Hand-over note after my visit to a firm that hires out service robots to restaurants and hotels.

They need a shelved food delivery robot: a self-driving waiter that takes plates and drinks from the kitchen to the tables and brings empties back. They'd take 500 a year.

**Load.** Four loading levels, 10 kg each. Each level takes a 400 x 300 mm serving tray with glasses 180 mm tall. Guests help themselves, so they need to reach in easily.

**Size.** At most 750 mm long, 500 wide and 1,350 high. It must turn round within a 1,000 mm circle. Two people carry it up steps, so 60 kg at most.

**Driving.** 1.2 m/s on hard, dry indoor floors, ramps of 5 degrees and door thresholds up to 8 mm, all fully loaded. A shift is 8 hours.

**Safety.** It must see table legs and people over at least 240 degrees, and low things lying ahead. A stop button must work without software and halt the full load within 0.75 m, on ramps too. It mustn't roll away when power fails, yet staff must be able to wheel it off with a flat battery.

**Guests and staff.** It shows and speaks messages, and takes an answer. Spills must not reach the electronics. The battery is changed with the robot standing on the floor.

**What is already on site.** Charging docks, into which it reverses: two sprung contacts, one above the other, 24 mm apart and centred 142 mm above the floor, 29.2 V at 5 A, with an infrared beacon at 208 mm. Position markers on the ceilings are read in infrared.

We're a sheet-metal and machining shop. There is no money for press tools, and for one injection mould at most.

# The design

## What the load and the ramp ask

Four levels of 10 kg make 40 kg. I estimate the empty robot at 50 kg, so 90 kg laden. On 5 degrees that pulls back with 90 x 9.81 x sin 5 = 77 N. Rolling resistance at 2% adds 18 N, and speeding up by 0.5 m/s² another 45 N.

## Turning on the spot

Car-like steering can't turn this length in a 1,000 mm circle. Two driven wheels steered by their difference in speed can, if they stand near the middle. With the axle at the rear, 200 mm behind the middle, the front corners would swing 525 mm out and miss the target. I put it 12 mm ahead of the middle. The furthest point is then the head's rear corner at 405 mm, a circle of 810 mm. Four swivel castors steady the base.

## Keeping the tyres on the floor

Six wheels on a rigid base don't work: at the foot of a 5 degree ramp, castors 504 mm apart lift the middle wheels by 504/4 x tan 5 = 11 mm. Sprung wheels would follow, but springs press with a set force, so the added 40 kg would go mostly to the castors and the grip wouldn't grow.

Instead, an arm on each side rocks about a pivot, with the drive wheel 94 mm behind it and the front castor ahead. The body stands on the two pivots and the rear castors, and each arm shares its load between tyre and castor. The tyres get over a third of the weight, by estimate, empty or full. Rubber pads end the travel at 4 degrees each way, which moves the wheel 11.5 mm from the castors' line.

The arm sits inboard of the brake, so its load acts about 85 mm to one side. Half the laden weight, 441 N, gives 37.5 N m. Two bronze bushes with centres 20 mm apart take that as 1,875 N each, plus 220 N: 8 MPa on a 16 x 16 mm bore, against some 10 for sintered bronze in motion; wear at their edges is to be tested. The arms are milled 6061; the castor brackets are folded from 6 mm steel.

## Drive and brakes

On the ramp each wheel needs (77 + 18)/2 x 0.0825 = 3.9 N m, and 5.8 while speeding up. A bought 6.5 inch hub motor gives 4.5 rated and 12 peak without a gearbox; 1.2 m/s is 139 rpm on its 165 mm tyre. Starting up the ramp takes 140 N from tyres that carry about 330 N by estimate, so it asks a friction of 0.42.

Each motor has a 5 N m brake that closes without current. Together they give 10/0.0825 = 121 N, against 77 N on the ramp. From 1.2 m/s on the level the robot stops in 65 J/121 N = 0.54 m, plus 0.12 m while the brakes close. Down the ramp that would be 1.6 m, so the speed is held to 0.7 m/s on slopes, which gives 0.57 m.

A load far forward sets the place of the front castors. Braking then tips the body onto the front pads, and only tyres and front castors carry it. With 40 kg centred 200 mm ahead of the middle, and the robot's own 50 kg 23 mm behind it by estimate, the whole is centred (40 x 200 - 50 x 23)/90 = 76 mm ahead, 108 with the tilt of 4 degrees, and 536 mm up. Castors 212 mm ahead, which touch the floor at 190, would leave the tyres 162 N. At a friction of 0.5 that brakes with 81 N: 0.9 m on the level, and over 5 m down the ramp.

So they stand 252 mm ahead, where their hoods just stay under the deck's edge, on brackets that run on 40 mm past the arms. The tyres then carry 883 x (230 - 108)/(218 + 0.5 x 536) = 222 N and brake with 111 N. That takes 65/111 + 0.12 = 0.70 m on the level, and 22/(111 - 77) + 0.07 = 0.72 m down the ramp. Even the full 121 N shifts the weight only 121 x 536/883 = 73 mm further, to 181 of the 230 mm.

Two T-handles under the rear skirt open the brakes by cable with no power: pull 12 mm, turn a quarter, and wheel it away.

## Open shelves

A cabinet would keep hands out. Trays on a single rear column are the most open, but a 45 x 20 mm tube with three loaded trays lets the top one droop about 8 mm at its front edge. So two side frames of 25 x 30 mm steel tube carry the trays, with a sloping front rail that leaves the front free. The column stays, for the head and its cables, and also holds the two lower trays.

The trays are 2 mm aluminium, 348 x 540 mm. The top one reaches 300 mm ahead of its rail screws, so 3 mm doublers back the side rims of the upper two. The lowest level is the deck itself, 2.5 mm steel. It laps the shell all round and has a drip lip outside the rear panel, and the column is welded on all round, so spills run off outside once its screw and stud holes are sealed.

## Seeing over a wide angle

A laser scanner in the nose needs an open slot, 54 mm high. A straight wall just behind it would cut the view to about 206 degrees. I fold the wall to a V whose arms run back to the sides, which opens about 267 degrees. A depth camera behind a window in the nose sees low objects. An infrared camera on top of the head reads the ceiling.

## Base, battery and dock

A 4 mm bottom plate carries everything, stiffened by three welded ribs; the one across takes the load of the shell's front to the pivots. The battery, 25.6 V and 20 Ah, lies low between the wheels: 512 Wh at a guessed mean of 60 W is 8.5 hours. The electronics stand on a shelf 60 mm above it, so it can lift out of its well and slide out at the rear.

In the dock, rated torque presses with 2 x 4.5/0.0825 = 109 N on the contact block. The 1.2 mm rear panel would flex, so two gussets on the bottom plate back it.

## Stop circuit and cables

The stop button on the back of the head has two contacts. One feeds the first drive relay and the brakes, the other the second relay, so it works without software; the computers stay on. Head power, data and the stop loop run up the column. The motor cables hang free between arm and shelf, for the arms' travel.

## Making 500 a year

Without press tools, the base, shell and trays are laser-cut, folded and welded, with inside radii of one thickness at the folds of the thin sheet; larger rounds are bent in small steps. Steel sheet and tube are powder-coated. The single mould goes to the head's hood, which has a rebated display window, bosses and rounded edges in one piece. Motors, castors, sensors, battery, driver and computers are bought.

## Assembly and service

The bottom plate is welded and coated, then gets arms, wheels and the electronics shelf. Shell, deck and frames are joined and lowered over it as one body, and screwed from below. Sensors come in on a hatch from below, the battery from the rear; head, trays and rear panel follow. Wheels come out downward once their housings and clamp caps are off. The hood lifts off 170 mm, up and forward, with its leads plugged in.

## Check against the brief

- Size: met. 667 mm long over the stop button, or 693 with the front castors turned forward, 400 wide, or 439 with the castors turned outward, and 1,225 high, of 750, 500 and 1,350. Turning circle 810 of 1,000 mm: met.
- Mass: met on the estimate, about 50 kg of 60; to be weighed.
- Serving trays: met. At least 332 mm between screw heads, 452 mm ahead of the head on the top tray, 207 mm clear height, and 191 over the rims for a 180 mm glass on its tray. Tall glasses on the top tray hide the display.
- 10 kg a level: to be tested, and best placed in the middle. By estimate, a full load would have to be centred 200 + (230 - 181) x 90/40 = 310 mm ahead of the middle to overturn the robot when it brakes, and the trays end at 280.
- Speed: 1.2 m/s met on the level, held to 0.7 m/s on slopes, which the buyer has yet to agree. Ramp: the torque is there; the grip for a laden start is to be tested.
- Thresholds of 8 mm: forwards to be tested, at 0.3 m/s; backwards missed. There the rear castors lead, which are bolted straight to the base, and 8 mm asks a friction of about 0.8. So the navigation turns the robot to take each one forwards.
- Stop within 0.75 m: with the load near the middle, 0.66 m on the level and 0.57 on the ramp by calculation; to be tested. The lower speed on slopes relies on software, so a speed and tilt monitor wired into the stop loop must set the brakes above 0.7 m/s there. At 1.2 m/s a slope of 1.2 degrees is already too much, or 0.5 degrees with a full load centred 200 mm forward, while speeding up alone feels like 2.9 degrees; how the monitor tells them apart is to be worked out. It acts only once the robot tilts: coming over the top of a ramp at 1.2 m/s, the robot would still take up to 1.6 m, or 65/(111 - 77) + 0.12 = 2.0 m with that load forward, which is missed. Is 0.7 m/s throughout, which rules that out, acceptable on sites with ramps? With a full load centred 200 mm forward, 0.70 m and 0.72 m by estimate, a thin margin; to be tested. Missed further forward: centred at 240 mm, it takes 0.8 m on the level and 1.3 m down the ramp. For that the castors must go further out under a longer nose; how far, and the arm travel it costs, is to be worked out.
- View of 240 degrees: met, 267. Low things ahead: to be tested.
- Eight hours: not shown. Electronics at 32 W, open brakes at 20 and 18 x 1.2 = 22 at the wheels make 74 W before losses: 6.9 hours of steady driving. How much of a shift it stands is to be asked, and the battery sized to that.
- Power failure: met, the brakes hold 121 N against 77, and the tyres grip with 111 when loaded 200 mm forward.
- Flat battery and battery change: met by the brake handles, and by 60 mm of room above a battery that lifts 53. Spills: the deck's two screws and eight studs need seals, not in the model yet; then to be tested.
- Dock: contacts and beacon match, and 29.2 V at 5 A suits the inlet and 8 cells at 3.65 V. The stop button on the head reaches 84 mm further back than the contacts, so the room above the docks is to be checked on site.
- Reaching in: the front is open, but only 27 mm stay above tall glasses; to be tried with guests. Ceiling markers: whether the infrared camera reads them is to be worked out from their size and height, which are to be asked. Messages and answers: met by an 8 inch touch display with two loudspeakers, but what is shown or touched is missed behind tall glasses: are speech and the start button enough then, or should the head rise by the 125 mm left, which makes it tip sooner? Glasses up to 1,040 + 180 = 1,220 mm would still cover the foot of the screen, then at 1,196 mm, so messages would have to keep to its upper half.
- One mould, no press tools: met. 500 a year: the shop's hours for each robot are to be worked out.

One more weak spot: empty, a push of some 64 N at the display lifts the front castors. The rear castors stand 252 mm behind the middle, as far back as the base allows; at 212 mm, the 40 kg that rest on them and the pivots would give 40 x 9.81 x 0.04/1.12 = 14 N less. For more, the base must reach further back under the head, which costs arm travel too: another 40 mm adds 14 N again. Whether that withstands a leaning guest is to be tested.

## Too short a base for its height

The model that follows has neither the longer base, at nose and rear, nor the slope monitor yet. Both, the deck's seals, the thresholds, the battery's size and the question of the display hold up its release.

design.py (build123d, millimetres) builds the pieces and their assembly, and ends with product, the parts list, where each made piece names the folder of its shop programs. Its other words: bodies: what moves as one, the first standing still; joins: how the copies of a body hold; joints: a tree, each at 0 in the pose drawn; holds_by: the pair that keeps a setting, or hand, or load; stops: copies that meet at the end of a range; couples: gears, screws, belts and cables; rolls: how it runs on the floor; cables: drawn only; order: each copy with the way it comes from, and how far; show: about six seconds of the product at work; along: threaded on before the wire is fixed; carries: the load of its use; yearly: how many are made in a year; spec: the ratings, loads, sizes and flows of such a product; drives: what moves each axis; tools: tool points with their payload. Part 1 of 3:

FILE: design.py
"""Open-frame shelf delivery robot: two hub motors, four castors, a deck, three trays and a head with a display.

The front, with the lidar slot, faces -y, so the robot's left is +x.
"""

import functools
import math

from build123d import *


SIDES = (1, -1)  # left, right
CLEAR = {3: 3.4, 4: 4.5, 5: 5.5, 6: 6.6}  # clearance holes, ISO 273
CLOSE = {8: 8.4, 10: 10.5}  # its fine series
PITCH = {3: 0.5, 4: 0.7, 5: 0.8, 6: 1, 8: 1.25}
WIDE = {3: 3.8, 4: 5, 5: 6}  # where a welded or folded piece is met
CLINCH_HOLE = {3: 4.2, 4: 5.4, 5: 6.4, 6: 8.7}  # for self-clinching nuts and standoffs; masked for the coat
STUD_FLANGE, STUD_NECK, STUD_L = 6.5, 2, 12  # M5 weld studs, ISO 13918 PT; the thread begins past the neck
STUD_HOLE = STUD_FLANGE + 1
WASHER = (15, 5.3, 2)  # DIN 7349; with the ledge it keeps each deck nut 1.2 clear of its stud's neck
SKIN, SHEET, PLATE = 1.2, 2, 3  # the usual gauges; folds have one thickness of inside radius
COAT = 0.2  # what the powder takes off a hole

# Shell
HALF_W, HALF_L = 200, 285
SKIRT_Z, DECK_Z = 112, 389
SLOT_Z0, SLOT_Z1, SLOT_END_Y = 222, 276, -23
WEDGE_X, WEDGE_Y = 44, -168  # the flat tip of the wall behind the lidar
WELD_LAND = 8  # floor and ceiling of the slot run on behind that wall
NOSE_Y, NOSE_R = -280, 20
NOSE_WINDOW, NOSE_WINDOW_Z, PANE_LAP = (90, 35), 142, 5
SHELL_FLANGE, WHEEL_FLANGE = 23, 10
SHELL_SCREWS = [(185, y) for y in (-145, 125, 190)]  # clear of the castors' hoods
PANEL_SCREWS = [(187, z) for z in (135, 250, 360)]
LEDGE, GUSSET, GUSSET_Y, NUT_ROOM = 52, 102, 205, 15  # the top flange, on which the deck is bolted, widens at the rear
WALL_SCREW = (12, 231)  # in the wall behind the lidar
HOLDER, HOLDER_SEAT = (34, 10, 17), (5, 13)  # they fix the holder of the sensors' leads

# Rear panel
SWITCH_AT, SOCKET_AT = (84, 196), (-84, 196)
SWITCH_HOLE, SOCKET_HOLE = 23, 20.2  # as coated
DOCK_WINDOW, DOCK_WINDOW_Z, RECEIVER_PITCH = (66, 36), 208, 92
VENT, VENT_GRID, VENT_Z = (56, 4), (64, 10, 3, 4), 305
PANEL_PLAY = 0.5  # under the deck
BLOCK_R, BLOCK_CHAMFER, CONTACT_PLAY = 6, 1, 0.4
BLOCK, BLOCK_Z, BLOCK_SCREW_PITCH, BLOCK_OPENING = (120, 48, 10), 142, 104, (80, 40)
CONTACT, CONTACT_GAP, CONTACT_SUNK, CONTACT_SCREW_PITCH = (88, 12, 5), 24, 2, 50
SLEEVE_D, SLEEVE_HOLE = 6, 6.2  # each lug is clamped to its contact through a brass sleeve
DOCK_STOP_X, DOCK_STOP_L, DOCK_STOP_TOP = 44, 40, 10  # two gussets on the bottom plate back the block, either side of the battery's way out

# Chassis
FLOOR = 4  # the bottom plate
PLATE_Z = SKIRT_Z - FLOOR
PLATE_X, PLATE_Y0, PLATE_Y1, PLATE_R = 197, -270, 280, 5
CASTOR_GAP = [(84, -138), (114, -138), (134, -157)]  # ahead of this edge, each front castor rises and falls with its bracket
TAB, TAB_PLAY = (16, 3.5), 0.2  # what is welded on the plate stands in a slot
RIB_H, RIB_TAPER, RIB_TAB_INSET = 24, (60, 8), 35
CROSS_RIB_Y, CROSS_RIB_L = -131, 350  # it carries the shell's front to the pivots
SIDE_RIB_X, SIDE_RIB_Y, SIDE_RIB_L = 71, -39, 300  # they stiffen the plate between battery and brakes, and back the rebound pads
TAP_DEPTH, DRILL_DEPTH = 17, 20  # in pillars and arms
INLETS = (40, 4), (10, 9), (112, 220)  # slot, pitch and count, middle

# Drive units
AXLE_Y, TRACK = -12, 310
TYRE_D, TYRE_W, TYRE_R = 165, 52, 12
AXLE_Z = TYRE_D / 2
HOUSING_X0, HOUSING_X1, HOUSING_L, HOUSING_Z = 50, 199, 196, 39
TUB_FLANGE = 20
HOUSING_SCREWS_X = (125, 165)
WHEEL_GAP_X0, WHEEL_GAP_X1, WHEEL_GAP_L = 117, 186, 180
BRAKE_GAP_X0, BRAKE_GAP_L = 85, 90  # the brake passes the plate and the housing's floor here, and the motor's lead rises behind it
ARM_GAP_X1, ARM_GAP_Z = 112, 58  # inboard, the housing's walls pass under the arm and its pivot bolt

# Suspension: on each side one arm rocks about a pivot, with the drive wheel at its heel and the front castor at its nose
ARM_W, ARM_H, ARM_L = 30, 32, 94
PIVOT_Y, PIVOT_Z = AXLE_Y - ARM_L, AXLE_Z
ARM_NOSE, ARM_HEEL, ARM_SLOPE, ARM_R, ARM_FILLET = 86, 116, (46, 70), 8, 9
ROCK = 4  # degrees each way: the wheel leaves the castors' line by 11.5, where the foot and the crest of a 5 degree ramp ask 11
BUSH = dict(bore=16, od=22, length=16, flange=28, lip=3)
PIVOT_D, PIVOT_BORE, PIVOT_BOLT_L = 15.96, 8.1, 60  # e7 in the bushes; an M8 bolt clamps the sleeve between the lugs
PIVOT_L, LEAD_IN = ARM_W + 2 * BUSH["lip"] + 0.4, 0.5
LUG_R, LUG_FOOT = 15, (42, -28)
CAP_L, CAP_T, CAP_SCREWS, CLAMP_GAP = 42, 10, (18, 29), 0.5
SET_SCREWS, SET_SCREW_L = [(s * CAP_SCREWS[0] / 2, 0) for s in SIDES], 16
NOSE_SCREWS = [(y, 0) for y in (-49, -75)]  # two M8 hold the castor's bracket
CARRIER_T, CARRIER_W, CARRIER_LEAD, CARRIER_BEND, CARRIER_FLAT, CARRIER_R = 6, 88, 40, 8, 26, 20  # that bracket, which runs on ahead of the arm
REBOUND_PAD, REBOUND_REACH, RUBBER, PAD_R = (24, 14, 4), 71, 3, 5

# Hub motor, along its own z, outward from the middle of the tyre
RIM_D, LIP_D, CUP_END, COVER_T, DISH = 130, 138, 29, 4, (104, 1.5)
HUB_PCD, HUB_SCREWS, STATOR_D, STATOR_W = 122, 6, 103, 40
BRAKE_D, BRAKE_L, BRAKE_PLAY, COLLAR = 87, 37, 0.5, (25, 1.5)  # the size of a 5 N m spring-applied brake
BRAKE_Z = -TYRE_W / 2 - COVER_T - BRAKE_PLAY - BRAKE_L  # its back
SHAFT_D, SHAFT_FLATS, SHAFT_SLOT = 16.9, 15, 17
SHAFT_Z0, CAP_Z = BRAKE_Z - COLLAR[1] - ARM_W, -SHAFT_FLATS / 2 - CLAMP_GAP
ARM_X = TRACK / 2 + SHAFT_Z0 + ARM_W / 2  # the arm bears on the shaft's collar
GLAND_D, GLAND_Y, GLAND_Z = 14, 49.5, -50  # the lead leaves at the rear of the brake's rim
LEAD_Y, LEAD_Z = 63, 195  # there it rises, and at this height it runs back

# Hand release: a lever on each brake's back is pulled by a cable from a handle under the rear skirt
LEVER_AT, ABUTMENT_AT = (34, BRAKE_Z - 5), (70, -95)  # the lever's pin and the sheath's seat, in the motor's y and z
LEVER, LEVER_PIN, LEVER_SWING = (24, 9, 6), 4, 30  # reach, width and thickness; pin; degrees
ABUTMENT, WIRE_D, SHEATH_D = (8, 10), 1.5, 5
HANDLE_X, HANDLE_Y, HANDLE_LUG_R, HANDLE_STROKE = 76, 242, 12, 12
GUIDE_D, GUIDE_L, GUIDE_THREAD, GUIDE_COLLAR = 10, 30, 20, (16, 10)
HANDLE_ROD, HANDLE_GRIP, HANDLE_REACH = (6, 18), (12, 40), 34

# Castors
CASTOR_X, CASTOR_Y, TRAIL = 160, 252, 22  # as far out as the hoods stay under the deck
CASTOR_D, CASTOR_W, FORK_GAP, FORK_W = 75, 25, 36, 50
HOOD_R, HOOD_TAIL, HOOD_TOP, HOOD_WALL, ARCH_TOP = 32, 44, 98, 3, 82
STEM_L = 25  # M10

# Battery, shelf and sensors
BATTERY, BATTERY_Y, BATTERY_Z, VOLTS = (76, 330, 112), 40, 64, 25.6  # 8 x 6 cells 26650, lying across
WELL_W, WELL_L, WELL_SCREW_X = BATTERY[0] + 8, BATTERY[1] + 10, 26
FOAM, FOAM_FITTED, FOAM_Y = (36, 60, 6), 4, 155  # stuck on the battery, and drawn at its free thickness, 2 into the keeper
KEEPER_W, KEEPER_Y, KEEPER_END, KEEPER_SCREW = FOAM[0], 210, 252, (9, 240)
KEEPER_Z = BATTERY_Z + BATTERY[2] + FOAM_FITTED
SHELF_Z = 236  # the battery lifts out of its well under it
SHELF_X, SHELF_Y0, SHELF_Y1, SHELF_RIM = 148, -55, 215, 20
PILLARS, PILLAR_D, PILLAR_L = [(50, -40), (62, 200)], 12, SHELF_Z - SKIRT_Z
PILLAR_MOUTH, BAR_CHAMFER = 5.6, 0.8
DRIVER, DRIVER_AT, DRIVER_SCREWS = (150, 97, 31), (-35, 20), (136, 70)
COMPUTER, COMPUTER_AT, COMPUTER_SCREWS = (110, 110, 40), (-85, 128), (75, 75)  # VESA 75
SOCKET = (14, 11, 6)  # keyed sockets on top of both
DRIVER_PLUGS = dict(right=(-60, 0), left=(60, 0), power=(65, 37), can=(60, -35), brakes=(66, 19))
COMPUTER_PLUGS = dict(lidar=(-35, -45), camera=(-12, -45), motion=(40, -45), power=(40, 45), head=(15, 45))
BOARD_T, BOARD_R, BOARD_HOLE, BOARD_INSET, STANDOFF = 1.6, 3, 3.2, 5, 10
POWER_BOARD, POWER_AT, FUSE_PEG = (160, 115), (62, 133), (-47, 41.5)
POWER_PLUGS = dict(
    battery=(-58, 50), switch=(5, 41), driver=(-58, -34), socket=(3, 27), dock=(3, 11), stop=(4, -4), computer=(71, 32), head=(71, -4), motion=(-24, -52), brakes=(8, -40),
)
MOTION_BOARD, MOTION_AT = (60, 80), (82, 20)
MOTION_PLUGS = dict(power=(0, 34), dock=(0, 24), computer=(-17, 24), can=(-19, -22), battery=(17, 24))
BATTERY_LEADS = (28, 160)  # x and z on its rear face
CLIP_X, CLIP_Z, CLIP_REACH, CLIP_T, MOTOR_CABLE = 140, 12, 11, 1.2, 8  # the motor cables are clipped to the shelf's rear rim
LIDAR_Y, LIDAR_D, LIDAR_TOP, LIDAR_BASE_D, LIDAR_SCREWS = -214, 50, 270, 66, 36
BRACKET_W, BRACKET_Y0, BRACKET_Y1, BRACKET_TOP = 100, -247, -162, 183
HATCH_W, HATCH_Y1, HATCH_SCREWS = 146, -154, [(64, -257), (64, -208)]
HATCH_TAIL_W, HATCH_TAIL_Y = 108, -197  # it narrows between the arms' noses
DEPTH_CAMERA, DEPTH_CAMERA_PITCH = (90, 25, 25), 45

# Deck, frames and column
DECK_T, DECK_LIP = 2.5, 15
DECK_SCREW = (110, 220)
DECK_STUDS = [(160, y) for y in (-25, 115, 255)]
DECK_UNDER = DECK_Z - DECK_T
TUBE_W, TUBE_D, TUBE_WALL, TUBE_R = 25, 30, 1.5, 2
SILL_WALL = 2.5  # it bears the frame's studs
FRAME_X, POST_Y, FRAME_TOP = HALF_W - TUBE_W / 2, HALF_L - TUBE_D / 2, 1112
REAR_POST_L = FRAME_TOP - TUBE_D - DECK_Z
CREST_END, KNEE_R, KNEE, RAIL_RUN, BOW_R, BOW = 124, 135, 57, 60, 1500, 21  # the rail's middle line
SILL_STUDS = [(185, y) for y in (-215, -65, 85, 235)]
SPIGOT_W, SPIGOT_L, SPIGOT_R, SPIGOT_T = 16, 12, 3.5, TUBE_W - 2 * TUBE_WALL - 0.3
COLUMN, COLUMN_Y = (45, 20), 271
COLUMN_SLOT = (38, 12)
COLUMN_CAP_W, COLUMN_CAP_L, COLUMN_CAP_T, HEAD_SCREWS = 92, 56, 6, [(36, 0), (36, 35)]
COMB, COMB_MOUTH, COMB_GRIP = (52, 20), 3, 0.3  # grips the cables at each end of the column
COLUMN_CABLES = dict(stop=(14, 5), power=(6.5, 4.5), data=(-13, 4.5))  # x and diameter
RIVET_D, RIVET_HEAD = 7, 1
RIVET_HOLE = RIVET_D + COAT  # 7 as coated

# Trays
TRAYS_Z = (598, 829, 1038)
TRAY_X, TRAY_Y0, TRAY_RIM, TRAY_R = FRAME_X - TUBE_W / 2 - RIVET_HEAD, -280, 18, 25
TRAY_Y1 = COLUMN_Y - COLUMN[1] / 2 - RIVET_HEAD
BAND_END, TRAY_EAR, TRAY_SCREW_Z = -245, 279, 11
TRAY_SLOT = (7.5, CLEAR[5])  # takes up the stray of the bent rails
DOUBLER = (270, TRAY_RIM - 2 * SHEET)  # inside the rims of the two trays that overhang their rails
CARTON, CARTON_AT = (80, 72, 68), (-60, 144)

# Head, about the foot of the tower's axis
HEAD_Y, HEAD_Z, HEAD_H, HEAD_W = COLUMN_Y, 1058, 119, 210
HEAD_Y0, HEAD_Y1, FACE_LEAN, BACK_LEAN = -97, 108, 16, 27
HEAD_WALL, HEAD_R, DRAFT = 2.5, 3.5, 1
GLASS, GLASS_Z, REBATE, PANEL = (196, 108, 1.5), 59.5, 1, (182, 96, 7)
CHEEK, CHEEK_Y0, CHEEK_Y1, CHEEK_SCREWS = 20, -70, 91, [(-50, 12), (80, 12)]
TOWER_D, TOWER_BORE, TOWER_H, TOWER_PCD = 75, 63, 48, 69
TOWER_CHAMFERS, TOWER_TAP, TOWER_DRILL = (0.8, 0.5), 8, 11  # top outside, foot inside
SKY_PANE_D, SKY_PANE_SEAT, PANE_T = 67.6, 68, 2
CAMERA_BOARD, CAMERA_PITCH, CAMERA_BOSS, CAMERA_LEAD = 40, 34, (5.2, 8), 14
SHROUD = (24, 13.6, 10)  # foam from lens to pane: outside, bore, height
BUTTON_AT, BUTTON_HOLE = (-75, -3), 12.2
STOP_AT, STOP_HOLE = (62, 70), 22.3  # as coated; the release button stands opposite
SPEAKER, SPEAKER_AT, SPEAKER_PITCH = (33, 70, 18), (72, 35), 62
INTERFACE, INTERFACE_Y = (100, 60), -48
INTERFACE_PLUGS = dict(power=(22, 20), data=(-13, 20), display=(0, -18), camera=(5, 5), button=(-38, 5), left=(38, 5), right=(-32, 18))
DISPLAY_SOCKET = (22, 6, 3)
# Corners of the service loops, in which the hood's leads lie folded
DISPLAY_LOOP = [(0, -66, 28), (65, -62, 28), (65, -58, 42), (-65, -58, 42), (-65, -54, 56)]
CAMERA_LOOP, CAMERA_LOOP_Z = [(88, -43), (88, 0)], 78
BUTTON_LOOP, BUTTON_LOOP_Z = [(-92, -43), (-92, -22), (-10, -22), (-10, -3)], (63, 67)

UP = (Align.CENTER, Align.CENTER, Align.MIN)
DOWN = (Align.CENTER, Align.CENTER, Align.MAX)


def sin(a):
    return math.sin(math.radians(a))


def cos(a):
    return math.cos(math.radians(a))


def tan(a):
    return math.tan(math.radians(a))


def both(points):
    """Each point and its mirror image in x, the left ones first."""
    return [(s * x, *rest) for s in SIDES for x, *rest in points]


def grid(size, at=(0, 0)):
    """The corners of a rectangle."""
    return [(at[0] + s * size[0] / 2, at[1] + t * size[1] / 2) for s in SIDES for t in SIDES]


def ring(d, count, start=0):
    return [(d / 2 * cos(start + 360 * k / count), d / 2 * sin(start + 360 * k / count)) for k in range(count)]


def board_holes(size, at=(0, 0)):
    """One at each corner, and on a long board two in the middle."""
    span = [side - 2 * BOARD_INSET for side in size]
    return grid(span, at) + [(at[0], at[1] + s * span[1] / 2) for s in SIDES if span[0] > 120]


def outline(points, plane=Plane.XY):
    return plane * Face(Wire.make_polygon(points))


def folded(points, t, plane, r=None):
    """Section of a folded sheet: one face runs through the points, the metal lies on their left, r is the inside radius."""
    r, p = r or t, [Vector(*q) for q in points]
    ways = [(b - a).normalized() for a, b in zip(p, p[1:])]
    left = [Vector(-w.Y, w.X) for w in ways]
    edges = [Edge.make_line(p[0], p[0] + left[0] * t), Edge.make_line(p[-1], p[-1] + left[-1] * t)]
    for depth in (0, t):
        at = p[0] + left[0] * depth
        for k, (before, after) in enumerate(zip(ways, ways[1:])):
            back = (r + t * (before.cross(after).Z > 0)) * tan(before.get_angle(after) / 2)
            a, b = p[k + 1] - before * back + left[k] * depth, p[k + 1] + after * back + left[k + 1] * depth
            edges += [Edge.make_line(at, a), Edge.make_tangent_arc(a, before, b)]
            at = b
        edges.append(Edge.make_line(at, p[-1] + left[-1] * depth))
    return plane * Face(Wire(edges))


def holes(d, places, plane=Plane.XY, reach=10):
    """Holes through all that lies within reach of the plane."""
    with Locations(*[plane * Pos(*p) for p in places]):
        Cylinder(d / 2, 2 * reach, mode=Mode.SUBTRACT)


def tapped(d, places, plane, thread, drill):
    """Blind tapped holes that go down from the plane."""
    with Locations(*[plane * Pos(*p) for p in places]):
        Cylinder(d / 2, thread, align=DOWN, mode=Mode.SUBTRACT)
        Cylinder((d - PITCH[d]) / 2, drill, align=DOWN, mode=Mode.SUBTRACT)


def eye(r, first, second):
    """A round end about the origin, with flanks that run to two corners, named counter-clockwise."""
    turns = [math.degrees(math.atan2(y, x) - s * math.acos(r / math.hypot(x, y))) for (x, y), s in zip((first, second), SIDES)]
    touch = [(r * cos(a), r * sin(a)) for a in turns]
    with BuildSketch(mode=Mode.PRIVATE) as plan:
        Circle(r)
        Polygon(touch[0], first, second, touch[1], align=None)
    return plan.face()


def facing(origin, normal, x=(1, 0, 0)):
    return Plane(origin, x_dir=x, z_dir=normal)


def tube_section(wall, size=(TUBE_W, TUBE_D)):
    with BuildSketch(mode=Mode.PRIVATE) as section:
        RectangleRounded(*size, TUBE_R)
        RectangleRounded(size[0] - 2 * wall, size[1] - 2 * wall, max(TUBE_R - wall, 0.5), mode=Mode.SUBTRACT)
    return section.face()


def rail_y(z):
    """Where the middle line of a rail passes the height z."""
    crest = FRAME_TOP - TUBE_D / 2
    if z > crest - KNEE_R * (1 - cos(KNEE)):
        return CREST_END - math.sqrt(KNEE_R**2 - (z - crest + KNEE_R) ** 2)
    centre_y = CREST_END + (BOW_R - KNEE_R) * sin(KNEE) - RAIL_RUN * cos(KNEE)
    centre_z = crest - KNEE_R - (BOW_R - KNEE_R) * cos(KNEE) - RAIL_RUN * sin(KNEE)
    end_z = centre_z + BOW_R * cos(KNEE + BOW)
    return centre_y - math.sqrt(BOW_R**2 - (max(z, end_z) - centre_z) ** 2) - max(end_z - z, 0) / tan(KNEE + BOW)


TRAY_SCREWS_Z = [z + TRAY_SCREW_Z for z in TRAYS_Z]
SILL_Y0 = rail_y(DECK_Z + TUBE_D / 2) + TUBE_D / 2 / sin(KNEE + BOW)
SILL_Y1 = HALF_L - TUBE_D
COLUMN_Z, COLUMN_L = DECK_Z, HEAD_Z - COLUMN_CAP_T - DECK_Z
LUGS = both([(ARM_X + s * (PIVOT_L + FLOOR) / 2, PIVOT_Y) for s in SIDES])
PADS = both([(ARM_X, PIVOT_Y + s * REBOUND_REACH) for s in SIDES])
DOCK_STOPS = both([(DOCK_STOP_X, HALF_L - SKIN - DOCK_STOP_L / 2)])
HANDLE_LUGS = both([(HANDLE_X, HANDLE_Y - FLOOR / 2)])
HOUSING_HOLES = [(x, s * (HOUSING_L + TUB_FLANGE) / 2) for s in SIDES for x in HOUSING_SCREWS_X]
HOUSING_SCREWS = both([(x, AXLE_Y + y) for x, y in HOUSING_HOLES])
WELL_SCREWS = grid((2 * WELL_SCREW_X, WELL_L + TUB_FLANGE), (0, BATTERY_Y))
SHELF_STANDOFFS = board_holes(POWER_BOARD, POWER_AT) + board_holes(MOTION_BOARD, MOTION_AT)
CLIP_SCREWS = both([(CLIP_X - CLIP_REACH, CLIP_Z)])
CONTACT_HOLES = grid((CONTACT_SCREW_PITCH, CONTACT_GAP))
SLEEVE_HOLES, PLAIN_HOLES = CONTACT_HOLES[1:3], CONTACT_HOLES[::3]
UNIT_SCREWS = grid(DRIVER_SCREWS, DRIVER_AT) + grid(COMPUTER_SCREWS, COMPUTER_AT)
SPEAKER_SCREWS = both([(SPEAKER_AT[0], SPEAKER_AT[1] + s * SPEAKER_PITCH / 2) for s in SIDES])
FACE = facing((0, HEAD_Y0 + GLASS_Z * tan(FACE_LEAN), GLASS_Z), (0, -cos(FACE_LEAN), sin(FACE_LEAN)))
BACK = facing((0, HEAD_Y1, 0), (0, cos(BACK_LEAN), sin(BACK_LEAN)), (-1, 0, 0))
CHEEKS = [facing((s * HEAD_W / 2, 0, 0), (s * cos(DRAFT), 0, sin(DRAFT)), (0, s, 0)) for s in SIDES]
CHEEK_HOLES = [cheek * Pos(s * y, z) for s, cheek in zip(SIDES, CHEEKS) for y, z in CHEEK_SCREWS]
STOP_PLACE, RELEASE_PLACE = [BACK * Pos(-s * STOP_AT[0], STOP_AT[1] / cos(BACK_LEAN)) for s in SIDES]


# ---------------------------------------------------------------- chassis


def make_bottom_plate():
    wheel_y0, wheel_y1, brake_y0 = AXLE_Y - WHEEL_GAP_L / 2, AXLE_Y + WHEEL_GAP_L / 2, AXLE_Y - BRAKE_GAP_L / 2
    edge = [
        (CASTOR_GAP[0][0], PLATE_Y0), *CASTOR_GAP, (PLATE_X, CASTOR_GAP[-1][1]), (PLATE_X, wheel_y0), (WHEEL_GAP_X0, wheel_y0),
        (WHEEL_GAP_X0, brake_y0), (BRAKE_GAP_X0, brake_y0), (BRAKE_GAP_X0, wheel_y1), (PLATE_X, wheel_y1), (PLATE_X, PLATE_Y1),
    ]
    tab = (TAB[0] + TAB_PLAY, FLOOR + TAB_PLAY)
    with BuildPart() as plate:
        with BuildSketch() as plan:
            Polygon(*edge, *[(-x, y) for x, y in edge[::-1]], align=None)
            fillet(plan.vertices(), PLATE_R)
            with Locations((0, BATTERY_Y)):
                RectangleRounded(WELL_W - 2 * SHEET, WELL_L - 2 * SHEET, 3, mode=Mode.SUBTRACT)
            with Locations((0, PLATE_Y0)):  # the sensors come in from below
                RectangleRounded(BRACKET_W + 2, 2 * (BRACKET_Y1 + 2 - PLATE_Y0), 2, mode=Mode.SUBTRACT)
            with Locations(*[(x, y + sum(LUG_FOOT) / 2) for x, y in LUGS], *DOCK_STOPS, *grid((2 * SIDE_RIB_X, SIDE_RIB_L - 2 * RIB_TAB_INSET), (0, SIDE_RIB_Y))):
                Rectangle(*tab[::-1], mode=Mode.SUBTRACT)
            with Locations(*both([(CROSS_RIB_L / 2 - RIB_TAB_INSET, CROSS_RIB_Y)]), *HANDLE_LUGS):
                Rectangle(*tab, mode=Mode.SUBTRACT)
            slot, (pitch, count), middle = INLETS  # cooling air
            with Locations(*both([middle])), GridLocations(0, pitch, 1, count):
                SlotOverall(*slot, mode=Mode.SUBTRACT)
        extrude(amount=FLOOR)
        holes(CLOSE[10], both([(CASTOR_X, CASTOR_Y)]))
        holes(CLEAR[5], both(PILLARS))
        holes(WIDE[4], both(SHELL_SCREWS))
        holes(CLINCH_HOLE[6], HOUSING_SCREWS + WELL_SCREWS + both(HATCH_SCREWS) + both([KEEPER_SCREW]))
    return plate.part


def rib(length, halvings):
    """Drawn flat, standing on y = 0, and halved where it crosses another."""
    x, (run, end) = length / 2, RIB_TAPER
    half = [(x, 0), (x, end), (x - run, RIB_H)]
    with BuildPart() as bar:
        with BuildSketch():
            Polygon(*half, *[(-u, v) for u, v in half[::-1]], align=None)
            with Locations(*both([(x - RIB_TAB_INSET, 0)])):
                Rectangle(*TAB, align=(Align.CENTER, Align.MAX))
            with Locations(*halvings):
                Rectangle(FLOOR + TAB_PLAY, RIB_H + TAB_PLAY, mode=Mode.SUBTRACT)
        extrude(amount=FLOOR)
    return bar.part


def make_cross_rib():
    return rib(CROSS_RIB_L, both([(SIDE_RIB_X, 0)]))


def make_side_rib():
    return rib(SIDE_RIB_L, [(CROSS_RIB_Y - SIDE_RIB_Y, RIB_H)])


def make_dock_stop():
    """Drawn flat, standing on y = 0. The rear panel lies against its upright edge over the whole height of the contact block."""
    x, top = DOCK_STOP_L / 2, BLOCK_Z + BLOCK[1] / 2 - SKIRT_Z
    with BuildPart() as stop:
        with BuildSketch() as plan:
            Polygon((-x, 0), (x, 0), (x, top), (x - DOCK_STOP_TOP, top), (-x, DOCK_STOP_TOP), align=None)
            fillet(plan.vertices().filter_by(lambda v: v.Y > 0), 2)
            Rectangle(*TAB, align=(Align.CENTER, Align.MAX))
        extrude(amount=FLOOR)
    return stop.part


def tub(width, length, depth):
    """A box folded from SHEET, with flanges turned outward on its two end walls, their tops at depth."""
    x, y, fold = width / 2, length / 2, 2 * SHEET
    ends = [(-y - TUB_FLANGE, depth - SHEET), (-y, depth - SHEET), (-y, 0), (y, 0), (y, depth - SHEET), (y + TUB_FLANGE, depth - SHEET)]
    with BuildPart() as box:
        extrude(folded(ends, SHEET, Plane.YZ), x - fold, both=True)
        extrude(folded([(-x, depth), (-x, 0), (x, 0), (x, depth)], SHEET, Plane.XZ), y - fold, both=True)
        with Locations(*both([(x - SHEET / 2, 0, fold)])):  # the long walls close the corners
            Box(SHEET, length, depth - fold, align=UP)
    return box.part


def make_drive_housing():
    """It guards wheel and brake, and comes off before they do."""
    middle = (HOUSING_X0 + HOUSING_X1) / 2
    with BuildPart() as housing:
        add(tub(HOUSING_X1 - HOUSING_X0, HOUSING_L, PLATE_Z - HOUSING_Z))
        with BuildSketch():
            with Locations(((WHEEL_GAP_X0 + WHEEL_GAP_X1) / 2 - middle, 0)):
                RectangleRounded(WHEEL_GAP_X1 - WHEEL_GAP_X0, WHEEL_GAP_L - 6, 6)
            with Locations((WHEEL_GAP_X0 - middle, 0)):
                RectangleRounded(2 * (WHEEL_GAP_X0 - BRAKE_GAP_X0), BRAKE_GAP_L, 6)
        extrude(amount=SHEET, mode=Mode.SUBTRACT)
        with BuildSketch(Plane.XZ):
            with Locations((ARM_GAP_X1 - middle, ARM_GAP_Z - HOUSING_Z)):
                RectangleRounded(ARM_GAP_X1, PLATE_Z, 6, align=(Align.MAX, Align.MIN))
        extrude(amount=HOUSING_L, both=True, mode=Mode.SUBTRACT)
        holes(CLEAR[6], [(x - middle, y) for x, y in HOUSING_HOLES], Plane.XY.offset(PLATE_Z - HOUSING_Z))
    return housing.part


def make_battery_tray():
    depth = PLATE_Z + SHEET - BATTERY_Z
    with BuildPart() as tray:
        add(tub(WELL_W, WELL_L, depth))
        holes(CLEAR[6], [(x, y - BATTERY_Y) for x, y in WELL_SCREWS], Plane.XY.offset(depth))
    return tray.part


def make_battery_keeper():
    """It reaches over the battery's rear end, and is unscrewed through the rear opening."""
    top = KEEPER_Z - SKIRT_Z
    with BuildPart() as keeper:
        extrude(folded([(FOAM_Y - FOAM[1] / 2, top), (KEEPER_Y, top), (KEEPER_Y, 0), (KEEPER_END, 0)], PLATE, Plane.YZ), KEEPER_W / 2, both=True)
        holes(CLEAR[6], both([KEEPER_SCREW]))
    return keeper.part


def make_sensor_bracket():
    y0, y1, top, lens_z = BRACKET_Y0 - LIDAR_Y, BRACKET_Y1 - LIDAR_Y, BRACKET_TOP - PLATE_Z, NOSE_WINDOW_Z - PLATE_Z
    with BuildPart() as bracket:
        extrude(folded([(y1, 0), (y1, top), (y0, top), (y0, 0)], SHEET, Plane.YZ), BRACKET_W / 2, both=True)
        holes(CLEAR[3], grid((LIDAR_SCREWS, LIDAR_SCREWS)), Plane.XY.offset(top))
        holes(CLEAR[3], both([(DEPTH_CAMERA_PITCH / 2, lens_z)]), Plane.XZ.offset(-y0))
        holes(16, [(0, lens_z)], Plane.XZ.offset(-y0))  # the camera's plug
        with BuildSketch(Plane.XZ.offset(-y1)):  # way for cable and driver
            with Locations((0, lens_z)):
                SlotOverall(76, 26)
        extrude(amount=SHEET, mode=Mode.SUBTRACT)
    return bracket.part


def make_sensor_hatch():
    with BuildPart() as hatch:
        with BuildSketch() as plan:
            with Locations((0, PLATE_Y0)):
                Rectangle(HATCH_W, HATCH_TAIL_Y - PLATE_Y0, align=(Align.CENTER, Align.MIN))
                Rectangle(HATCH_TAIL_W, HATCH_Y1 - PLATE_Y0, align=(Align.CENTER, Align.MIN))
            fillet(plan.vertices(), 3)
        extrude(amount=SHEET)
        holes(CLEAR[6], both(HATCH_SCREWS))
        holes(8, grid((LIDAR_SCREWS, LIDAR_SCREWS), (0, LIDAR_Y)))  # way for the driver
    return hatch.part


def make_shelf():
    with BuildPart() as shelf:
        extrude(folded([(SHELF_Y0, SHELF_RIM), (SHELF_Y0, 0), (SHELF_Y1, 0), (SHELF_Y1, SHELF_RIM)], SHEET, Plane.YZ), SHELF_X, both=True)
        holes(CLEAR[5], both(PILLARS))
        holes(CLEAR[4], UNIT_SCREWS)
        holes(CLINCH_HOLE[3], SHELF_STANDOFFS)
        holes(CLINCH_HOLE[4], CLIP_SCREWS, Plane.XZ.offset(-SHELF_Y1))
    return shelf.part


def make_pillar():
    with BuildPart() as bar:
        Cylinder(PILLAR_D / 2, PILLAR_L, align=UP)
        chamfer(bar.edges().filter_by(GeomType.CIRCLE), BAR_CHAMFER)
        for end in (Plane.XY.offset(PILLAR_L), Plane.YX):
            tapped(5, [(0, 0)], end, TAP_DEPTH, DRILL_DEPTH)
            with Locations(end):
                Cone(0, PILLAR_MOUTH / 2, PILLAR_MOUTH / 2, align=DOWN, mode=Mode.SUBTRACT)
    return bar.part


def make_battery_pad():
    with BuildPart() as pad:
        with BuildSketch():
            RectangleRounded(*FOAM[:2], PAD_R)
        extrude(amount=FOAM[2])
    return pad.part


# ---------------------------------------------------------------- suspension


def hanging_lug(r, foot, hole):
    """Drawn flat about its hole; it hangs under the bottom plate, with its tab in a slot."""
    top = PLATE_Z - AXLE_Z
    with BuildPart() as lug:
        with BuildSketch():
            add(eye(r, *[(x, top) for x in foot]))
            with Locations((sum(foot) / 2, top)):
                Rectangle(*TAB, align=(Align.CENTER, Align.MIN))
            Circle(hole / 2, mode=Mode.SUBTRACT)
        extrude(amount=FLOOR)
    return lug.part


def make_pivot_lug():
    return hanging_lug(LUG_R, LUG_FOOT, CLOSE[8])


def make_handle_lug():
    return hanging_lug(HANDLE_LUG_R, (HANDLE_LUG_R, -HANDLE_LUG_R), CLOSE[10])


def make_pivot_sleeve():
    with BuildPart() as sleeve:
        Cylinder(PIVOT_D / 2, PIVOT_L, align=UP)
        chamfer(sleeve.edges().filter_by(GeomType.CIRCLE), LEAD_IN)
        Hole(PIVOT_BORE / 2)
    return sleeve.part


def arm_outline():
    """Side view of the arm, about its pivot."""
    top = ARM_H / 2
    with BuildSketch(mode=Mode.PRIVATE) as side:
        Polygon((-ARM_NOSE, top), (-ARM_NOSE, -top), (ARM_SLOPE[0], -top), (ARM_SLOPE[1], CAP_Z), (ARM_HEEL, CAP_Z), (ARM_HEEL, top), align=None)
        fillet(side.vertices().filter_by(lambda v: abs(v.Y) > top - 0.01), ARM_R)
        fillet(side.vertices().filter_by(lambda v: abs(v.X - ARM_SLOPE[1]) < 0.01), ARM_FILLET)
    return side.face()


def make_swing_arm():
    """One piece for both sides. The cap seats solid and closes the slot, and its set screws clamp the shaft's flats."""
    with BuildPart() as arm:
        extrude(Plane.YZ * arm_outline(), ARM_W / 2, both=True)
        with Locations((0, ARM_L, SHAFT_FLATS / 2)):
            Box(ARM_W, SHAFT_SLOT, ARM_H, align=DOWN, mode=Mode.SUBTRACT)
        tapped(6, grid(CAP_SCREWS), facing((0, ARM_L, CAP_Z), (0, 0, -1)), TAP_DEPTH, DRILL_DEPTH)
        holes(8, NOSE_SCREWS, Plane.YZ, ARM_W)  # tapped
        with Locations(*[facing((s * ARM_W / 2, 0, 0), (s, 0, 0), (0, 1, 0)) for s in SIDES]):  # H7 seat of the bushes
            CounterSinkHole(BUSH["od"] / 2, BUSH["od"] / 2 + LEAD_IN, ARM_W, 90)
    return arm.part


def castor_bracket():
    """The left one, about the foot of the castor's stem. Its leg is bolted to the outside of the arm's nose."""
    x, pivot, axis = ARM_X + ARM_W / 2 - CASTOR_X, PIVOT_Y + CASTOR_Y, PIVOT_Z - PLATE_Z
    front, knee = pivot - ARM_NOSE - CARRIER_LEAD, x + CARRIER_FLAT
    section = [(x + CARRIER_T, axis - ARM_H / 2), (x + CARRIER_T, 0), (knee, 0)]
    with BuildPart() as bracket:
        extrude(folded(section, CARRIER_T, Plane.XZ.offset(-front), CARRIER_BEND), CARRIER_W, dir=(0, 1, 0))
        fillet(bracket.edges().filter_by(Axis.X).group_by(Axis.Z)[0], ARM_R)
        extrude(eye(CARRIER_R, (knee, front + CARRIER_W), (knee, front)), CARRIER_T, dir=(0, 0, 1))
        holes(CLOSE[10], [(0, 0)])
        holes(CLOSE[8], [(pivot + y, axis + z) for y, z in NOSE_SCREWS], Plane.YZ.offset(x))
    return bracket.part


def make_left_castor_bracket():
    return castor_bracket()


def make_right_castor_bracket():
    with BuildPart() as bracket:
        add(mirror(castor_bracket(), Plane.YZ, mode=Mode.PRIVATE))
    return bracket.part


def make_clamp_cap():
    with BuildPart() as cap:
        Box(ARM_W, CAP_L, CAP_T, align=DOWN)
        holes(CLEAR[6], grid(CAP_SCREWS))
        holes(6, SET_SCREWS)  # tapped
    return cap.part


def make_rebound_pad():
    with BuildPart() as pad:
        with BuildSketch():
            RectangleRounded(*REBOUND_PAD[:2], PAD_R)
        extrude(amount=REBOUND_PAD[2])
    return pad.part


# ---------------------------------------------------------------- hub motor


# A bought wheel. Its windings, magnets, bearings, encoder, brake disc and the lever's microswitch aren't drawn
def make_stator():
    """The shaft, with its flats facing along x, the stator, and the brake's housing with the gland and the fork of the release lever."""
    (y, z), (seat_y, seat_z), (length, width) = LEVER_AT, ABUTMENT_AT, ABUTMENT
    cheek = [
        (y - 7, BRAKE_Z), (y - 7, z - 5), (y + 4, z - 5), (seat_y - length, seat_z - width / 2),
        (seat_y, seat_z - width / 2), (seat_y, seat_z + width / 2), (y + 9, BRAKE_Z),
    ]
    with BuildPart() as stator:
        with Locations((0, 0, SHAFT_Z0)):
            Cylinder(SHAFT_D / 2, TYRE_W / 2 - 1 - SHAFT_Z0, align=UP)
            chamfer(stator.edges().sort_by(Axis.Z)[0], LEAD_IN)
            with Locations(*both([(SHAFT_FLATS, 0)])):
                Box(SHAFT_FLATS, SHAFT_D, ARM_W, align=UP, mode=Mode.SUBTRACT)
        Cylinder(STATOR_D / 2, STATOR_W)
        with Locations((0, 0, BRAKE_Z)):
            Cylinder(COLLAR[0] / 2, COLLAR[1], align=DOWN)
            Cylinder(BRAKE_D / 2, BRAKE_L, align=UP)
        with Locations(facing((0, GLAND_Y, GLAND_Z), (0, 1, 0))):
            Cylinder(GLAND_D / 2, GLAND_Y, align=DOWN)
        extrude(outline(cheek, Plane.YZ), width / 2, both=True)
        with Locations((0, seat_y - length, BRAKE_Z)):
            Box(LEVER[2] + 0.4, seat_y - length - y + 7, BRAKE_L, align=(Align.CENTER, Align.MAX, Align.MAX), mode=Mode.SUBTRACT)
        with Locations((0, y, z)):
            Cylinder(LEVER_PIN / 2, width, rotation=(0, 90, 0))
        holes(WIRE_D + 1, [(0, seat_z)], Plane.XZ.offset(-seat_y), length)
    return stator.part


def make_brake_lever():
    """About its pin. Its heel is a cam that draws the armature back; the wire's nipple lies in the eye at its tip."""
    reach, width, t = LEVER
    with BuildPart() as lever:
        with BuildSketch(Plane.YZ):
            with Locations((0, -reach / 2)):
                SlotCenterToCenter(reach, width, rotation=90)
        extrude(amount=t / 2, both=True)
        holes(LEVER_PIN + 0.1, [(0, 0), (0, -reach)], Plane.YZ)
    return lever.part


def make_rotor():
    """Rim and both covers, with the heads of the inner cover's screws."""
    edge, back, rim, lip, room, bore = TYRE_W / 2, -TYRE_W / 2 - COVER_T, RIM_D / 2, LIP_D / 2, STATOR_D / 2 + 0.7, SHAFT_D / 2 + 0.05
    profile = [
        (bore, back), (lip - 1, back), (lip, back + 1), (lip, -edge), (rim, -edge), (rim, edge), (lip, edge), (lip, CUP_END - 1), (lip - 1, CUP_END),
        (DISH[0] / 2, CUP_END), (DISH[0] / 2 - 2 * DISH[1], CUP_END - DISH[1]), (0, CUP_END - DISH[1]),
        (0, edge), (bore, edge), (bore, STATOR_W / 2 + 0.2), (room, STATOR_W / 2 + 0.2), (room, -STATOR_W / 2 - 0.2), (bore, -STATOR_W / 2 - 0.2),
    ]
    with BuildPart() as rotor:
        revolve(outline(profile, Plane.XZ), Axis.Z)
        with Locations((0, 0, back)), PolarLocations(HUB_PCD / 2, HUB_SCREWS):
            Cone(2.5, 3.8, 2.2, align=DOWN)
    return rotor.part


def make_tyre():
    with BuildPart() as tyre:
        Cylinder(TYRE_D / 2, TYRE_W)
        fillet(tyre.edges().filter_by(GeomType.CIRCLE), TYRE_R)
        Hole(RIM_D / 2 + 0.025)
        chamfer(tyre.edges(Select.LAST).filter_by(GeomType.CIRCLE), 1)
    return tyre.part


# ---------------------------------------------------------------- shell


def side_panel():
    """The left panel, with its outer face on x = 0."""
    fold, back, wheel = 2 * SKIN, HALF_L - SKIN, HOUSING_L + 4
    y0, y1, z0, z1 = NOSE_Y + NOSE_R, back - fold, SKIRT_Z + fold, DECK_UNDER - fold
    face = [(y0, z0), (y1, z0), (y1, z1), (-HALF_L, z1), (-HALF_L, SLOT_Z1), (SLOT_END_Y, SLOT_Z1), (SLOT_END_Y, SLOT_Z0), (y0, SLOT_Z0)]
    gusset = [(-LEDGE, GUSSET_Y + LEDGE - GUSSET), (-LEDGE, y1), (-GUSSET, y1), (-GUSSET, GUSSET_Y)]
    ledge = Plane.XY.offset(DECK_UNDER)
    with BuildPart() as panel:
        extrude(outline(face, Plane.YZ), SKIN, dir=(-1, 0, 0))
        extrude(folded([(-SHELL_FLANGE, SKIRT_Z), (0, SKIRT_Z), (0, z0 + 1)], SKIN, Plane.XZ.offset(-y0)), y1 - y0, dir=(0, 1, 0))
        extrude(folded([(0, y1 - 1), (0, back), (-SHELL_FLANGE, back)], SKIN, Plane.XY.offset(z0)), z1 - z0, dir=(0, 0, 1))
        extrude(folded([(0, z1 - 1), (0, DECK_UNDER), (-LEDGE, DECK_UNDER)], SKIN, Plane.XZ.offset(back)), y1 + back, dir=(0, 1, 0))
        extrude(outline(gusset, ledge), SKIN, dir=(0, 0, -1))
        for d, places in ((NUT_ROOM, SILL_STUDS), (STUD_HOLE, DECK_STUDS), (CLINCH_HOLE[5], [DECK_SCREW])):
            holes(d, [(x - HALF_W, y) for x, y in places], ledge)
        with BuildSketch(Plane.XY.offset(SKIRT_Z)):  # room for the wheel and the front castor
            with Locations((-SHELL_FLANGE, AXLE_Y)):
                RectangleRounded(2 * (SHELL_FLANGE - WHEEL_FLANGE), wheel, 4)
            with Locations((-SHELL_FLANGE, CASTOR_GAP[-1][1] - 3)):
                RectangleRounded(2 * (SHELL_FLANGE - WHEEL_FLANGE), wheel, 4, align=(Align.CENTER, Align.MAX))
        extrude(amount=SKIN, mode=Mode.SUBTRACT)
        holes(CLINCH_HOLE[4], [(x - HALF_W, y) for x, y in SHELL_SCREWS], Plane.XY.offset(SKIRT_Z))
        holes(CLINCH_HOLE[4], [(x - HALF_W, z) for x, z in PANEL_SCREWS], Plane.XZ.offset(-back))
    return panel.part


def make_left_panel():
    return side_panel()


def make_right_panel():
    with BuildPart() as panel:
        add(mirror(side_panel(), Plane.YZ, mode=Mode.PRIVATE))
    return panel.part


SLOT_BACK = [(HALF_W - SKIN, SLOT_END_Y), (WEDGE_X, WEDGE_Y), (-WEDGE_X, WEDGE_Y), (SKIN - HALF_W, SLOT_END_Y)]


def slot_plan(front):
    return outline([(SKIN - HALF_W, front), (HALF_W - SKIN, front), *[(x, y + WELD_LAND) for x, y in SLOT_BACK]])


def make_brow():
    """The front above the slot, folded back as the slot's ceiling."""
    y = 20 - HALF_L
    with BuildPart() as brow:
        extrude(folded([(-HALF_L, DECK_UNDER - SLOT_Z1), (-HALF_L, 0), (y, 0)], SKIN, Plane.YZ), HALF_W - SKIN, both=True)
        extrude(slot_plan(y), SKIN, dir=(0, 0, 1))
    return brow.part


def make_slot_wall():
    with BuildPart() as wall:
        extrude(folded(SLOT_BACK[::-1], SKIN, Plane.XY), SLOT_Z1 - SLOT_Z0, dir=(0, 0, 1))
        holes(CLEAR[3] + COAT, both([(WALL_SCREW[0], WALL_SCREW[1] - SLOT_Z0)]), Plane.XZ.offset(-WEDGE_Y))
    return wall.part


def make_nose_top():
    with BuildPart() as top:
        extrude(slot_plan(NOSE_Y + SKIN), SKIN, dir=(0, 0, 1))
        fillet(top.edges().filter_by(Axis.Z).group_by(Axis.Y)[0], NOSE_R - SKIN)
        holes(LIDAR_BASE_D + 4, [(0, LIDAR_Y)])
    return top.part


def make_nose_front():
    with BuildPart() as front:
        with BuildSketch():
            with Locations((0, HALF_W)):
                RectangleRounded(2 * HALF_W, 2 * HALF_W, NOSE_R)
                RectangleRounded(2 * (HALF_W - SKIN), 2 * (HALF_W - SKIN), NOSE_R - SKIN, mode=Mode.SUBTRACT)
            Rectangle(2 * HALF_W, 2 * NOSE_R, mode=Mode.INTERSECT)
        extrude(amount=SLOT_Z0 - SKIRT_Z)
        with BuildSketch(Plane.XZ):
            with Locations((0, NOSE_WINDOW_Z - SKIRT_Z)):
                RectangleRounded(*NOSE_WINDOW, 1)
        extrude(amount=-SKIN, mode=Mode.SUBTRACT)
    return front.part


def pane(window):
    with BuildPart() as glass:
        with BuildSketch():
            RectangleRounded(*[side + 2 * PANE_LAP for side in window], 3)
        extrude(amount=PANE_T)
    return glass.part


def make_nose_pane():
    return pane(NOSE_WINDOW)


def make_dock_pane():
    return pane(DOCK_WINDOW)


def make_rear_panel():
    """Drawn flat, as seen from inside the robot: its y is the height."""
    with BuildPart() as panel:
        with BuildSketch():
            with Locations((0, SKIRT_Z)):
                RectangleRounded(2 * (HALF_W - SKIN), DECK_UNDER - PANEL_PLAY - SKIRT_Z, 2, align=(Align.CENTER, Align.MIN))
            with Locations((0, DOCK_WINDOW_Z)):
                RectangleRounded(*DOCK_WINDOW, 2, mode=Mode.SUBTRACT)
            with Locations((0, BLOCK_Z)):
                RectangleRounded(*BLOCK_OPENING, 4, mode=Mode.SUBTRACT)
            with Locations((0, VENT_Z)), GridLocations(*VENT_GRID):
                SlotOverall(*VENT, mode=Mode.SUBTRACT)
        extrude(amount=SKIN)
        holes(WIDE[4], both(PANEL_SCREWS))
        holes(CLEAR[4], both([(BLOCK_SCREW_PITCH / 2, BLOCK_Z)]))
        holes(CLINCH_HOLE[3], both([(RECEIVER_PITCH / 2, DOCK_WINDOW_Z)]))
        holes(SWITCH_HOLE + COAT, [SWITCH_AT])
        holes(SOCKET_HOLE + COAT, [SOCKET_AT])
    return panel.part


def make_contact_block():
    with BuildPart() as block:
        with BuildSketch():
            RectangleRounded(*BLOCK[:2], BLOCK_R)
        extrude(amount=BLOCK[2])
        chamfer(block.edges().group_by(Axis.Z)[-1], BLOCK_CHAMFER)
        with BuildSketch(Plane.XY.offset(BLOCK[2])):
            with GridLocations(0, CONTACT_GAP, 1, 2):
                SlotOverall(CONTACT[0] + CONTACT_PLAY, CONTACT[1] + CONTACT_PLAY)
        extrude(amount=-CONTACT_SUNK, mode=Mode.SUBTRACT)
        holes(CLEAR[4], PLAIN_HOLES)
        holes(SLEEVE_HOLE, SLEEVE_HOLES)
        holes(4, both([(BLOCK_SCREW_PITCH / 2, 0)]))  # tapped
    return block.part


def make_dock_contact():
    with BuildPart() as contact:
        with BuildSketch():
            SlotOverall(*CONTACT[:2])
        extrude(amount=CONTACT[2])
        holes(4, both([(CONTACT_SCREW_PITCH / 2, 0)]))  # tapped
    return contact.part


# ---------------------------------------------------------------- deck, frames and column


def make_deck():
    """Its top is z = 0. It laps the shell all round, and a lip between the posts drips outside the rear panel."""
    lip = HALF_L + 2 * DECK_T
    with BuildPart() as deck:
        Box(2 * HALF_W, 2 * HALF_L, DECK_T, align=DOWN)
        extrude(folded([(lip, -DECK_LIP), (lip, 0), (HALF_L - 1, 0)], DECK_T, Plane.YZ), HALF_W - TUBE_W, both=True)
        with BuildSketch():
            with Locations((0, COLUMN_Y)):  # inside the column, which is welded on all round
                SlotOverall(*COLUMN_SLOT)
        extrude(amount=-DECK_T, mode=Mode.SUBTRACT)
        holes(STUD_HOLE, both(SILL_STUDS))
        holes(WIDE[5], both([DECK_SCREW]))
    return deck.part


def make_sill():
    """It runs back along y from its mitred end."""
    with BuildPart() as sill:
        extrude(Plane.XZ.offset(TUBE_D) * tube_section(SILL_WALL), SILL_Y1 - SILL_Y0 + TUBE_D, dir=(0, 1, 0))
        split(bisect_by=facing((0, 0, 0), (0, sin(KNEE + BOW), -cos(KNEE + BOW))))
    return sill.part


def make_rear_post():
    with BuildPart() as post:
        extrude(tube_section(TUBE_WALL), REAR_POST_L, dir=(0, 0, 1))
        holes(RIVET_HOLE, [(0, z - DECK_Z) for z in TRAY_SCREWS_Z], Plane.YZ.offset(-TUBE_W / 2))
    return post.part


def make_corner():
    """A quarter round between post and rail, drawn flat about its inside corner, with a spigot for each tube."""
    with BuildPart() as corner:
        Cylinder(TUBE_D, TUBE_W, arc_size=90, align=(Align.MIN, Align.MIN, Align.CENTER))
        fillet(corner.edges().filter_by(GeomType.CIRCLE), TUBE_R)
        a, b = (TUBE_D - SPIGOT_W) / 2, (TUBE_D + SPIGOT_W) / 2
        with BuildSketch() as spigots:
            Polygon((1, 1), (2, 0), (a, 0), (a, -SPIGOT_L), (b, -SPIGOT_L), (b, 0), (TUBE_D - 2, 0), (0, TUBE_D - 2), (0, b), (-SPIGOT_L, b), (-SPIGOT_L, a), (0, a), (0, 2), align=None)
            fillet(spigots.vertices().filter_by(lambda v: abs(abs(v.X + v.Y) - a) < 0.01 and v.X * v.Y == 0 or abs(v.X + v.Y - b) < 0.01 and v.X * v.Y == 0), SPIGOT_R)
            chamfer(spigots.vertices().filter_by(lambda v: min(v.X, v.Y) < 1 - SPIGOT_L), 2)
        extrude(amount=SPIGOT_T / 2, both=True)
    return corner.part

def rail(side):
    """From the corner forward, over the knee and down the bow to the deck, which is z = 0."""
    crest = FRAME_TOP - TUBE_D / 2 - DECK_Z
    with BuildLine() as path:
        top = Line((SILL_Y1, crest), (CREST_END, crest))
        knee = JernArc(top @ 1, top % 1, KNEE_R, KNEE)
        run = Line(knee @ 1, knee @ 1 + (knee % 1) * RAIL_RUN)
        bow = JernArc(run @ 1, run % 1, BOW_R, BOW)
        Line(bow @ 1, bow @ 1 + (bow % 1) * 120)
    with BuildPart() as tube:
        sweep(facing((0, SILL_Y1, crest), (0, -1, 0)) * tube_section(TUBE_WALL), Plane.YZ * path.wire())
        split(bisect_by=Plane.XY)
        holes(RIVET_HOLE, [(rail_y(z), z - DECK_Z) for z in TRAY_SCREWS_Z], Plane.YZ.offset(-side * TUBE_W / 2))
    return tube.part


def make_left_rail():
    return rail(1)


def make_right_rail():
    return rail(-1)


def make_column():
    with BuildPart() as column:
        extrude(tube_section(TUBE_WALL, COLUMN), COLUMN_L, dir=(0, 0, 1))
        holes(RIVET_HOLE, [(0, z - COLUMN_Z) for z in TRAY_SCREWS_Z[:2]], Plane.XZ.offset(COLUMN[1] / 2))
    return column.part


def make_column_cap():
    with BuildPart() as cap:
        with BuildSketch():
            with Locations((0, -COLUMN[1] / 2)):
                RectangleRounded(COLUMN_CAP_W, COLUMN_CAP_L, 5, align=(Align.CENTER, Align.MIN))
            SlotOverall(*COLUMN_SLOT, mode=Mode.SUBTRACT)
        extrude(amount=COLUMN_CAP_T)
        holes(5, both(HEAD_SCREWS))  # tapped
    return cap.part


def make_cable_comb():
    """The cables are pressed in sideways, after their plugs have passed the column."""
    with BuildPart() as comb:
        with BuildSketch():
            RectangleRounded(*COMB, PAD_R)
            for x, d in COLUMN_CABLES.values():
                with Locations((x, 0)):
                    Circle((d - COMB_GRIP) / 2, mode=Mode.SUBTRACT)
                    Rectangle(COMB_MOUTH, COMB[1], align=(Align.CENTER, Align.MAX), mode=Mode.SUBTRACT)
        extrude(amount=RUBBER)
    return comb.part


# ---------------------------------------------------------------- trays


def tray_pan(level):
    """Floor with its side and rear rims. The side rims end in ears that reach the rear posts."""
    fold, front = 2 * SHEET, TRAY_Y0 + SHEET
    x, y1 = TRAY_X - fold, TRAY_Y1 - fold
    with BuildPart() as pan:
        extrude(folded([(-TRAY_X, TRAY_RIM), (-TRAY_X, 0), (TRAY_X, 0), (TRAY_X, TRAY_RIM)], SHEET, Plane.XZ.offset(-BAND_END)), y1 - BAND_END, dir=(0, 1, 0))
        extrude(folded([(BAND_END - SHEET, 0), (TRAY_Y1, 0), (TRAY_Y1, TRAY_RIM)], SHEET, Plane.YZ), x, both=True)
        with Locations((0, TRAY_Y1 - SHEET / 2, fold)):
            Box(2 * (TRAY_X - SHEET - 0.5), SHEET, TRAY_RIM - fold, align=UP)
        with Locations(*both([(TRAY_X - SHEET / 2, (y1 + TRAY_EAR) / 2, fold)])):
            Box(SHEET, TRAY_EAR - y1, TRAY_RIM - fold, align=UP)
        with BuildSketch() as tongue:
            with Locations((0, front)):
                Rectangle(2 * (TRAY_X - SHEET), BAND_END - SHEET - front, align=(Align.CENTER, Align.MIN))
            fillet(tongue.vertices().group_by(Axis.Y)[0], TRAY_R - SHEET)
        extrude(amount=SHEET)
        with BuildSketch(Plane.YZ):
            with Locations((rail_y(TRAY_SCREWS_Z[level]), TRAY_SCREW_Z)):
                SlotOverall(*TRAY_SLOT)
        extrude(amount=HALF_W, both=True, mode=Mode.SUBTRACT)
        holes(WIDE[5], [(POST_Y, TRAY_SCREW_Z)], Plane.YZ, HALF_W)
        if level < 2:
            holes(WIDE[5], [(0, TRAY_SCREW_Z)], Plane.XZ.offset(-TRAY_Y1))
    return pan.part


def make_low_tray():
    return tray_pan(0)


def make_middle_tray():
    return tray_pan(1)


def make_top_tray():
    return tray_pan(2)


def make_rim_doubler():
    with BuildPart() as doubler:
        with BuildSketch():
            SlotOverall(*DOUBLER)
            SlotOverall(*TRAY_SLOT, mode=Mode.SUBTRACT)
        extrude(amount=PLATE)
    return doubler.part


def make_tray_band():
    y = BAND_END - TRAY_Y0
    with BuildPart() as band:
        extrude(folded([(-TRAY_X, y), (-TRAY_X, 0), (TRAY_X, 0), (TRAY_X, y)], SHEET, Plane.XY, TRAY_R - SHEET), TRAY_RIM, dir=(0, 0, 1))
    return band.part


# ---------------------------------------------------------------- head


def head_body(inset=0.0):
    """The wedge as far back as the rear plate; with an inset, the room inside it."""
    x, y, top = HEAD_W / 2 - inset / cos(DRAFT), HEAD_Y0 + inset / cos(FACE_LEAN), HEAD_H - inset
    with BuildPart() as body:
        extrude(outline([(y, 0), (HEAD_Y1, 0), (HEAD_Y1, top), (y + top * tan(FACE_LEAN), top)], Plane.YZ), HEAD_W, both=True)
        extrude(outline([(-x, 0), (x, 0), (x - top * tan(DRAFT), top), (top * tan(DRAFT) - x, top)], Plane.XZ), HEAD_W, both=True, mode=Mode.INTERSECT)
        fillet(body.edges().filter_by(lambda e: e.center().Z > 1 and e.center().Y < HEAD_Y1 - 1), HEAD_R - inset)
        split(bisect_by=BACK.offset(-SHEET), keep=Keep.BOTTOM)
    return body.part


def display_window():
    with BuildPart() as window:
        with BuildSketch(FACE.offset(-REBATE)):
            RectangleRounded(PANEL[0] + 1, PANEL[1] + 1, 1.5)
        extrude(amount=REBATE - HEAD_WALL)
    return window.part


def display_rebate():
    """The bed of the glass."""
    half = GLASS[1] / 2 + 0.3
    # The top edge runs out, so that the mould lifts straight off
    section = [(-half, 0), (-half, -REBATE), (half, -REBATE), (half + REBATE / tan(FACE_LEAN - DRAFT), 0)]
    with BuildPart() as rebate:
        extrude(FACE * outline(section, Plane.YZ), GLASS[0] / 2 + 0.3, both=True)
    return rebate.part


def head_moulding():
    top = Plane.XY.offset(HEAD_H)
    with BuildPart() as shell:
        add(head_body())
        add(head_body(HEAD_WALL), mode=Mode.SUBTRACT)
        add([display_rebate(), display_window()], mode=Mode.SUBTRACT)
        with BuildSketch(top):  # pilot of the tower
            Circle(TOWER_BORE / 2 - 0.2)
            Circle(TOWER_BORE / 2 - 1.7, mode=Mode.SUBTRACT)
        extrude(amount=2)
        with Locations(*[top * Pos(*p) for p in grid((CAMERA_PITCH, CAMERA_PITCH))]):
            d, h = CAMERA_BOSS
            Cone(d / 2, d / 2 - h * tan(DRAFT), h, align=UP)
            Cylinder(0.9, h, align=UP, mode=Mode.SUBTRACT)
        fillet(shell.edges().filter_by(GeomType.CIRCLE).filter_by(lambda e: abs(e.arc_center.Z - HEAD_H) < 0.01 and e.is_closed and e.radius > 1), 0.6)  # roots of pilot and bosses
        holes(CAMERA_LEAD, [(0, 0)], top, HEAD_WALL)
        holes(BUTTON_HOLE, [BUTTON_AT], top, HEAD_WALL)
        holes(CLEAR[3], ring(TOWER_PCD, 3), top, HEAD_WALL)
    return shell.part


def make_head_shell():
    with BuildPart() as shell:
        add(head_moulding())
        with Locations(*CHEEK_HOLES):
            Cylinder(WIDE[3] / 2, 4 * HEAD_WALL, mode=Mode.SUBTRACT)
    return shell.part
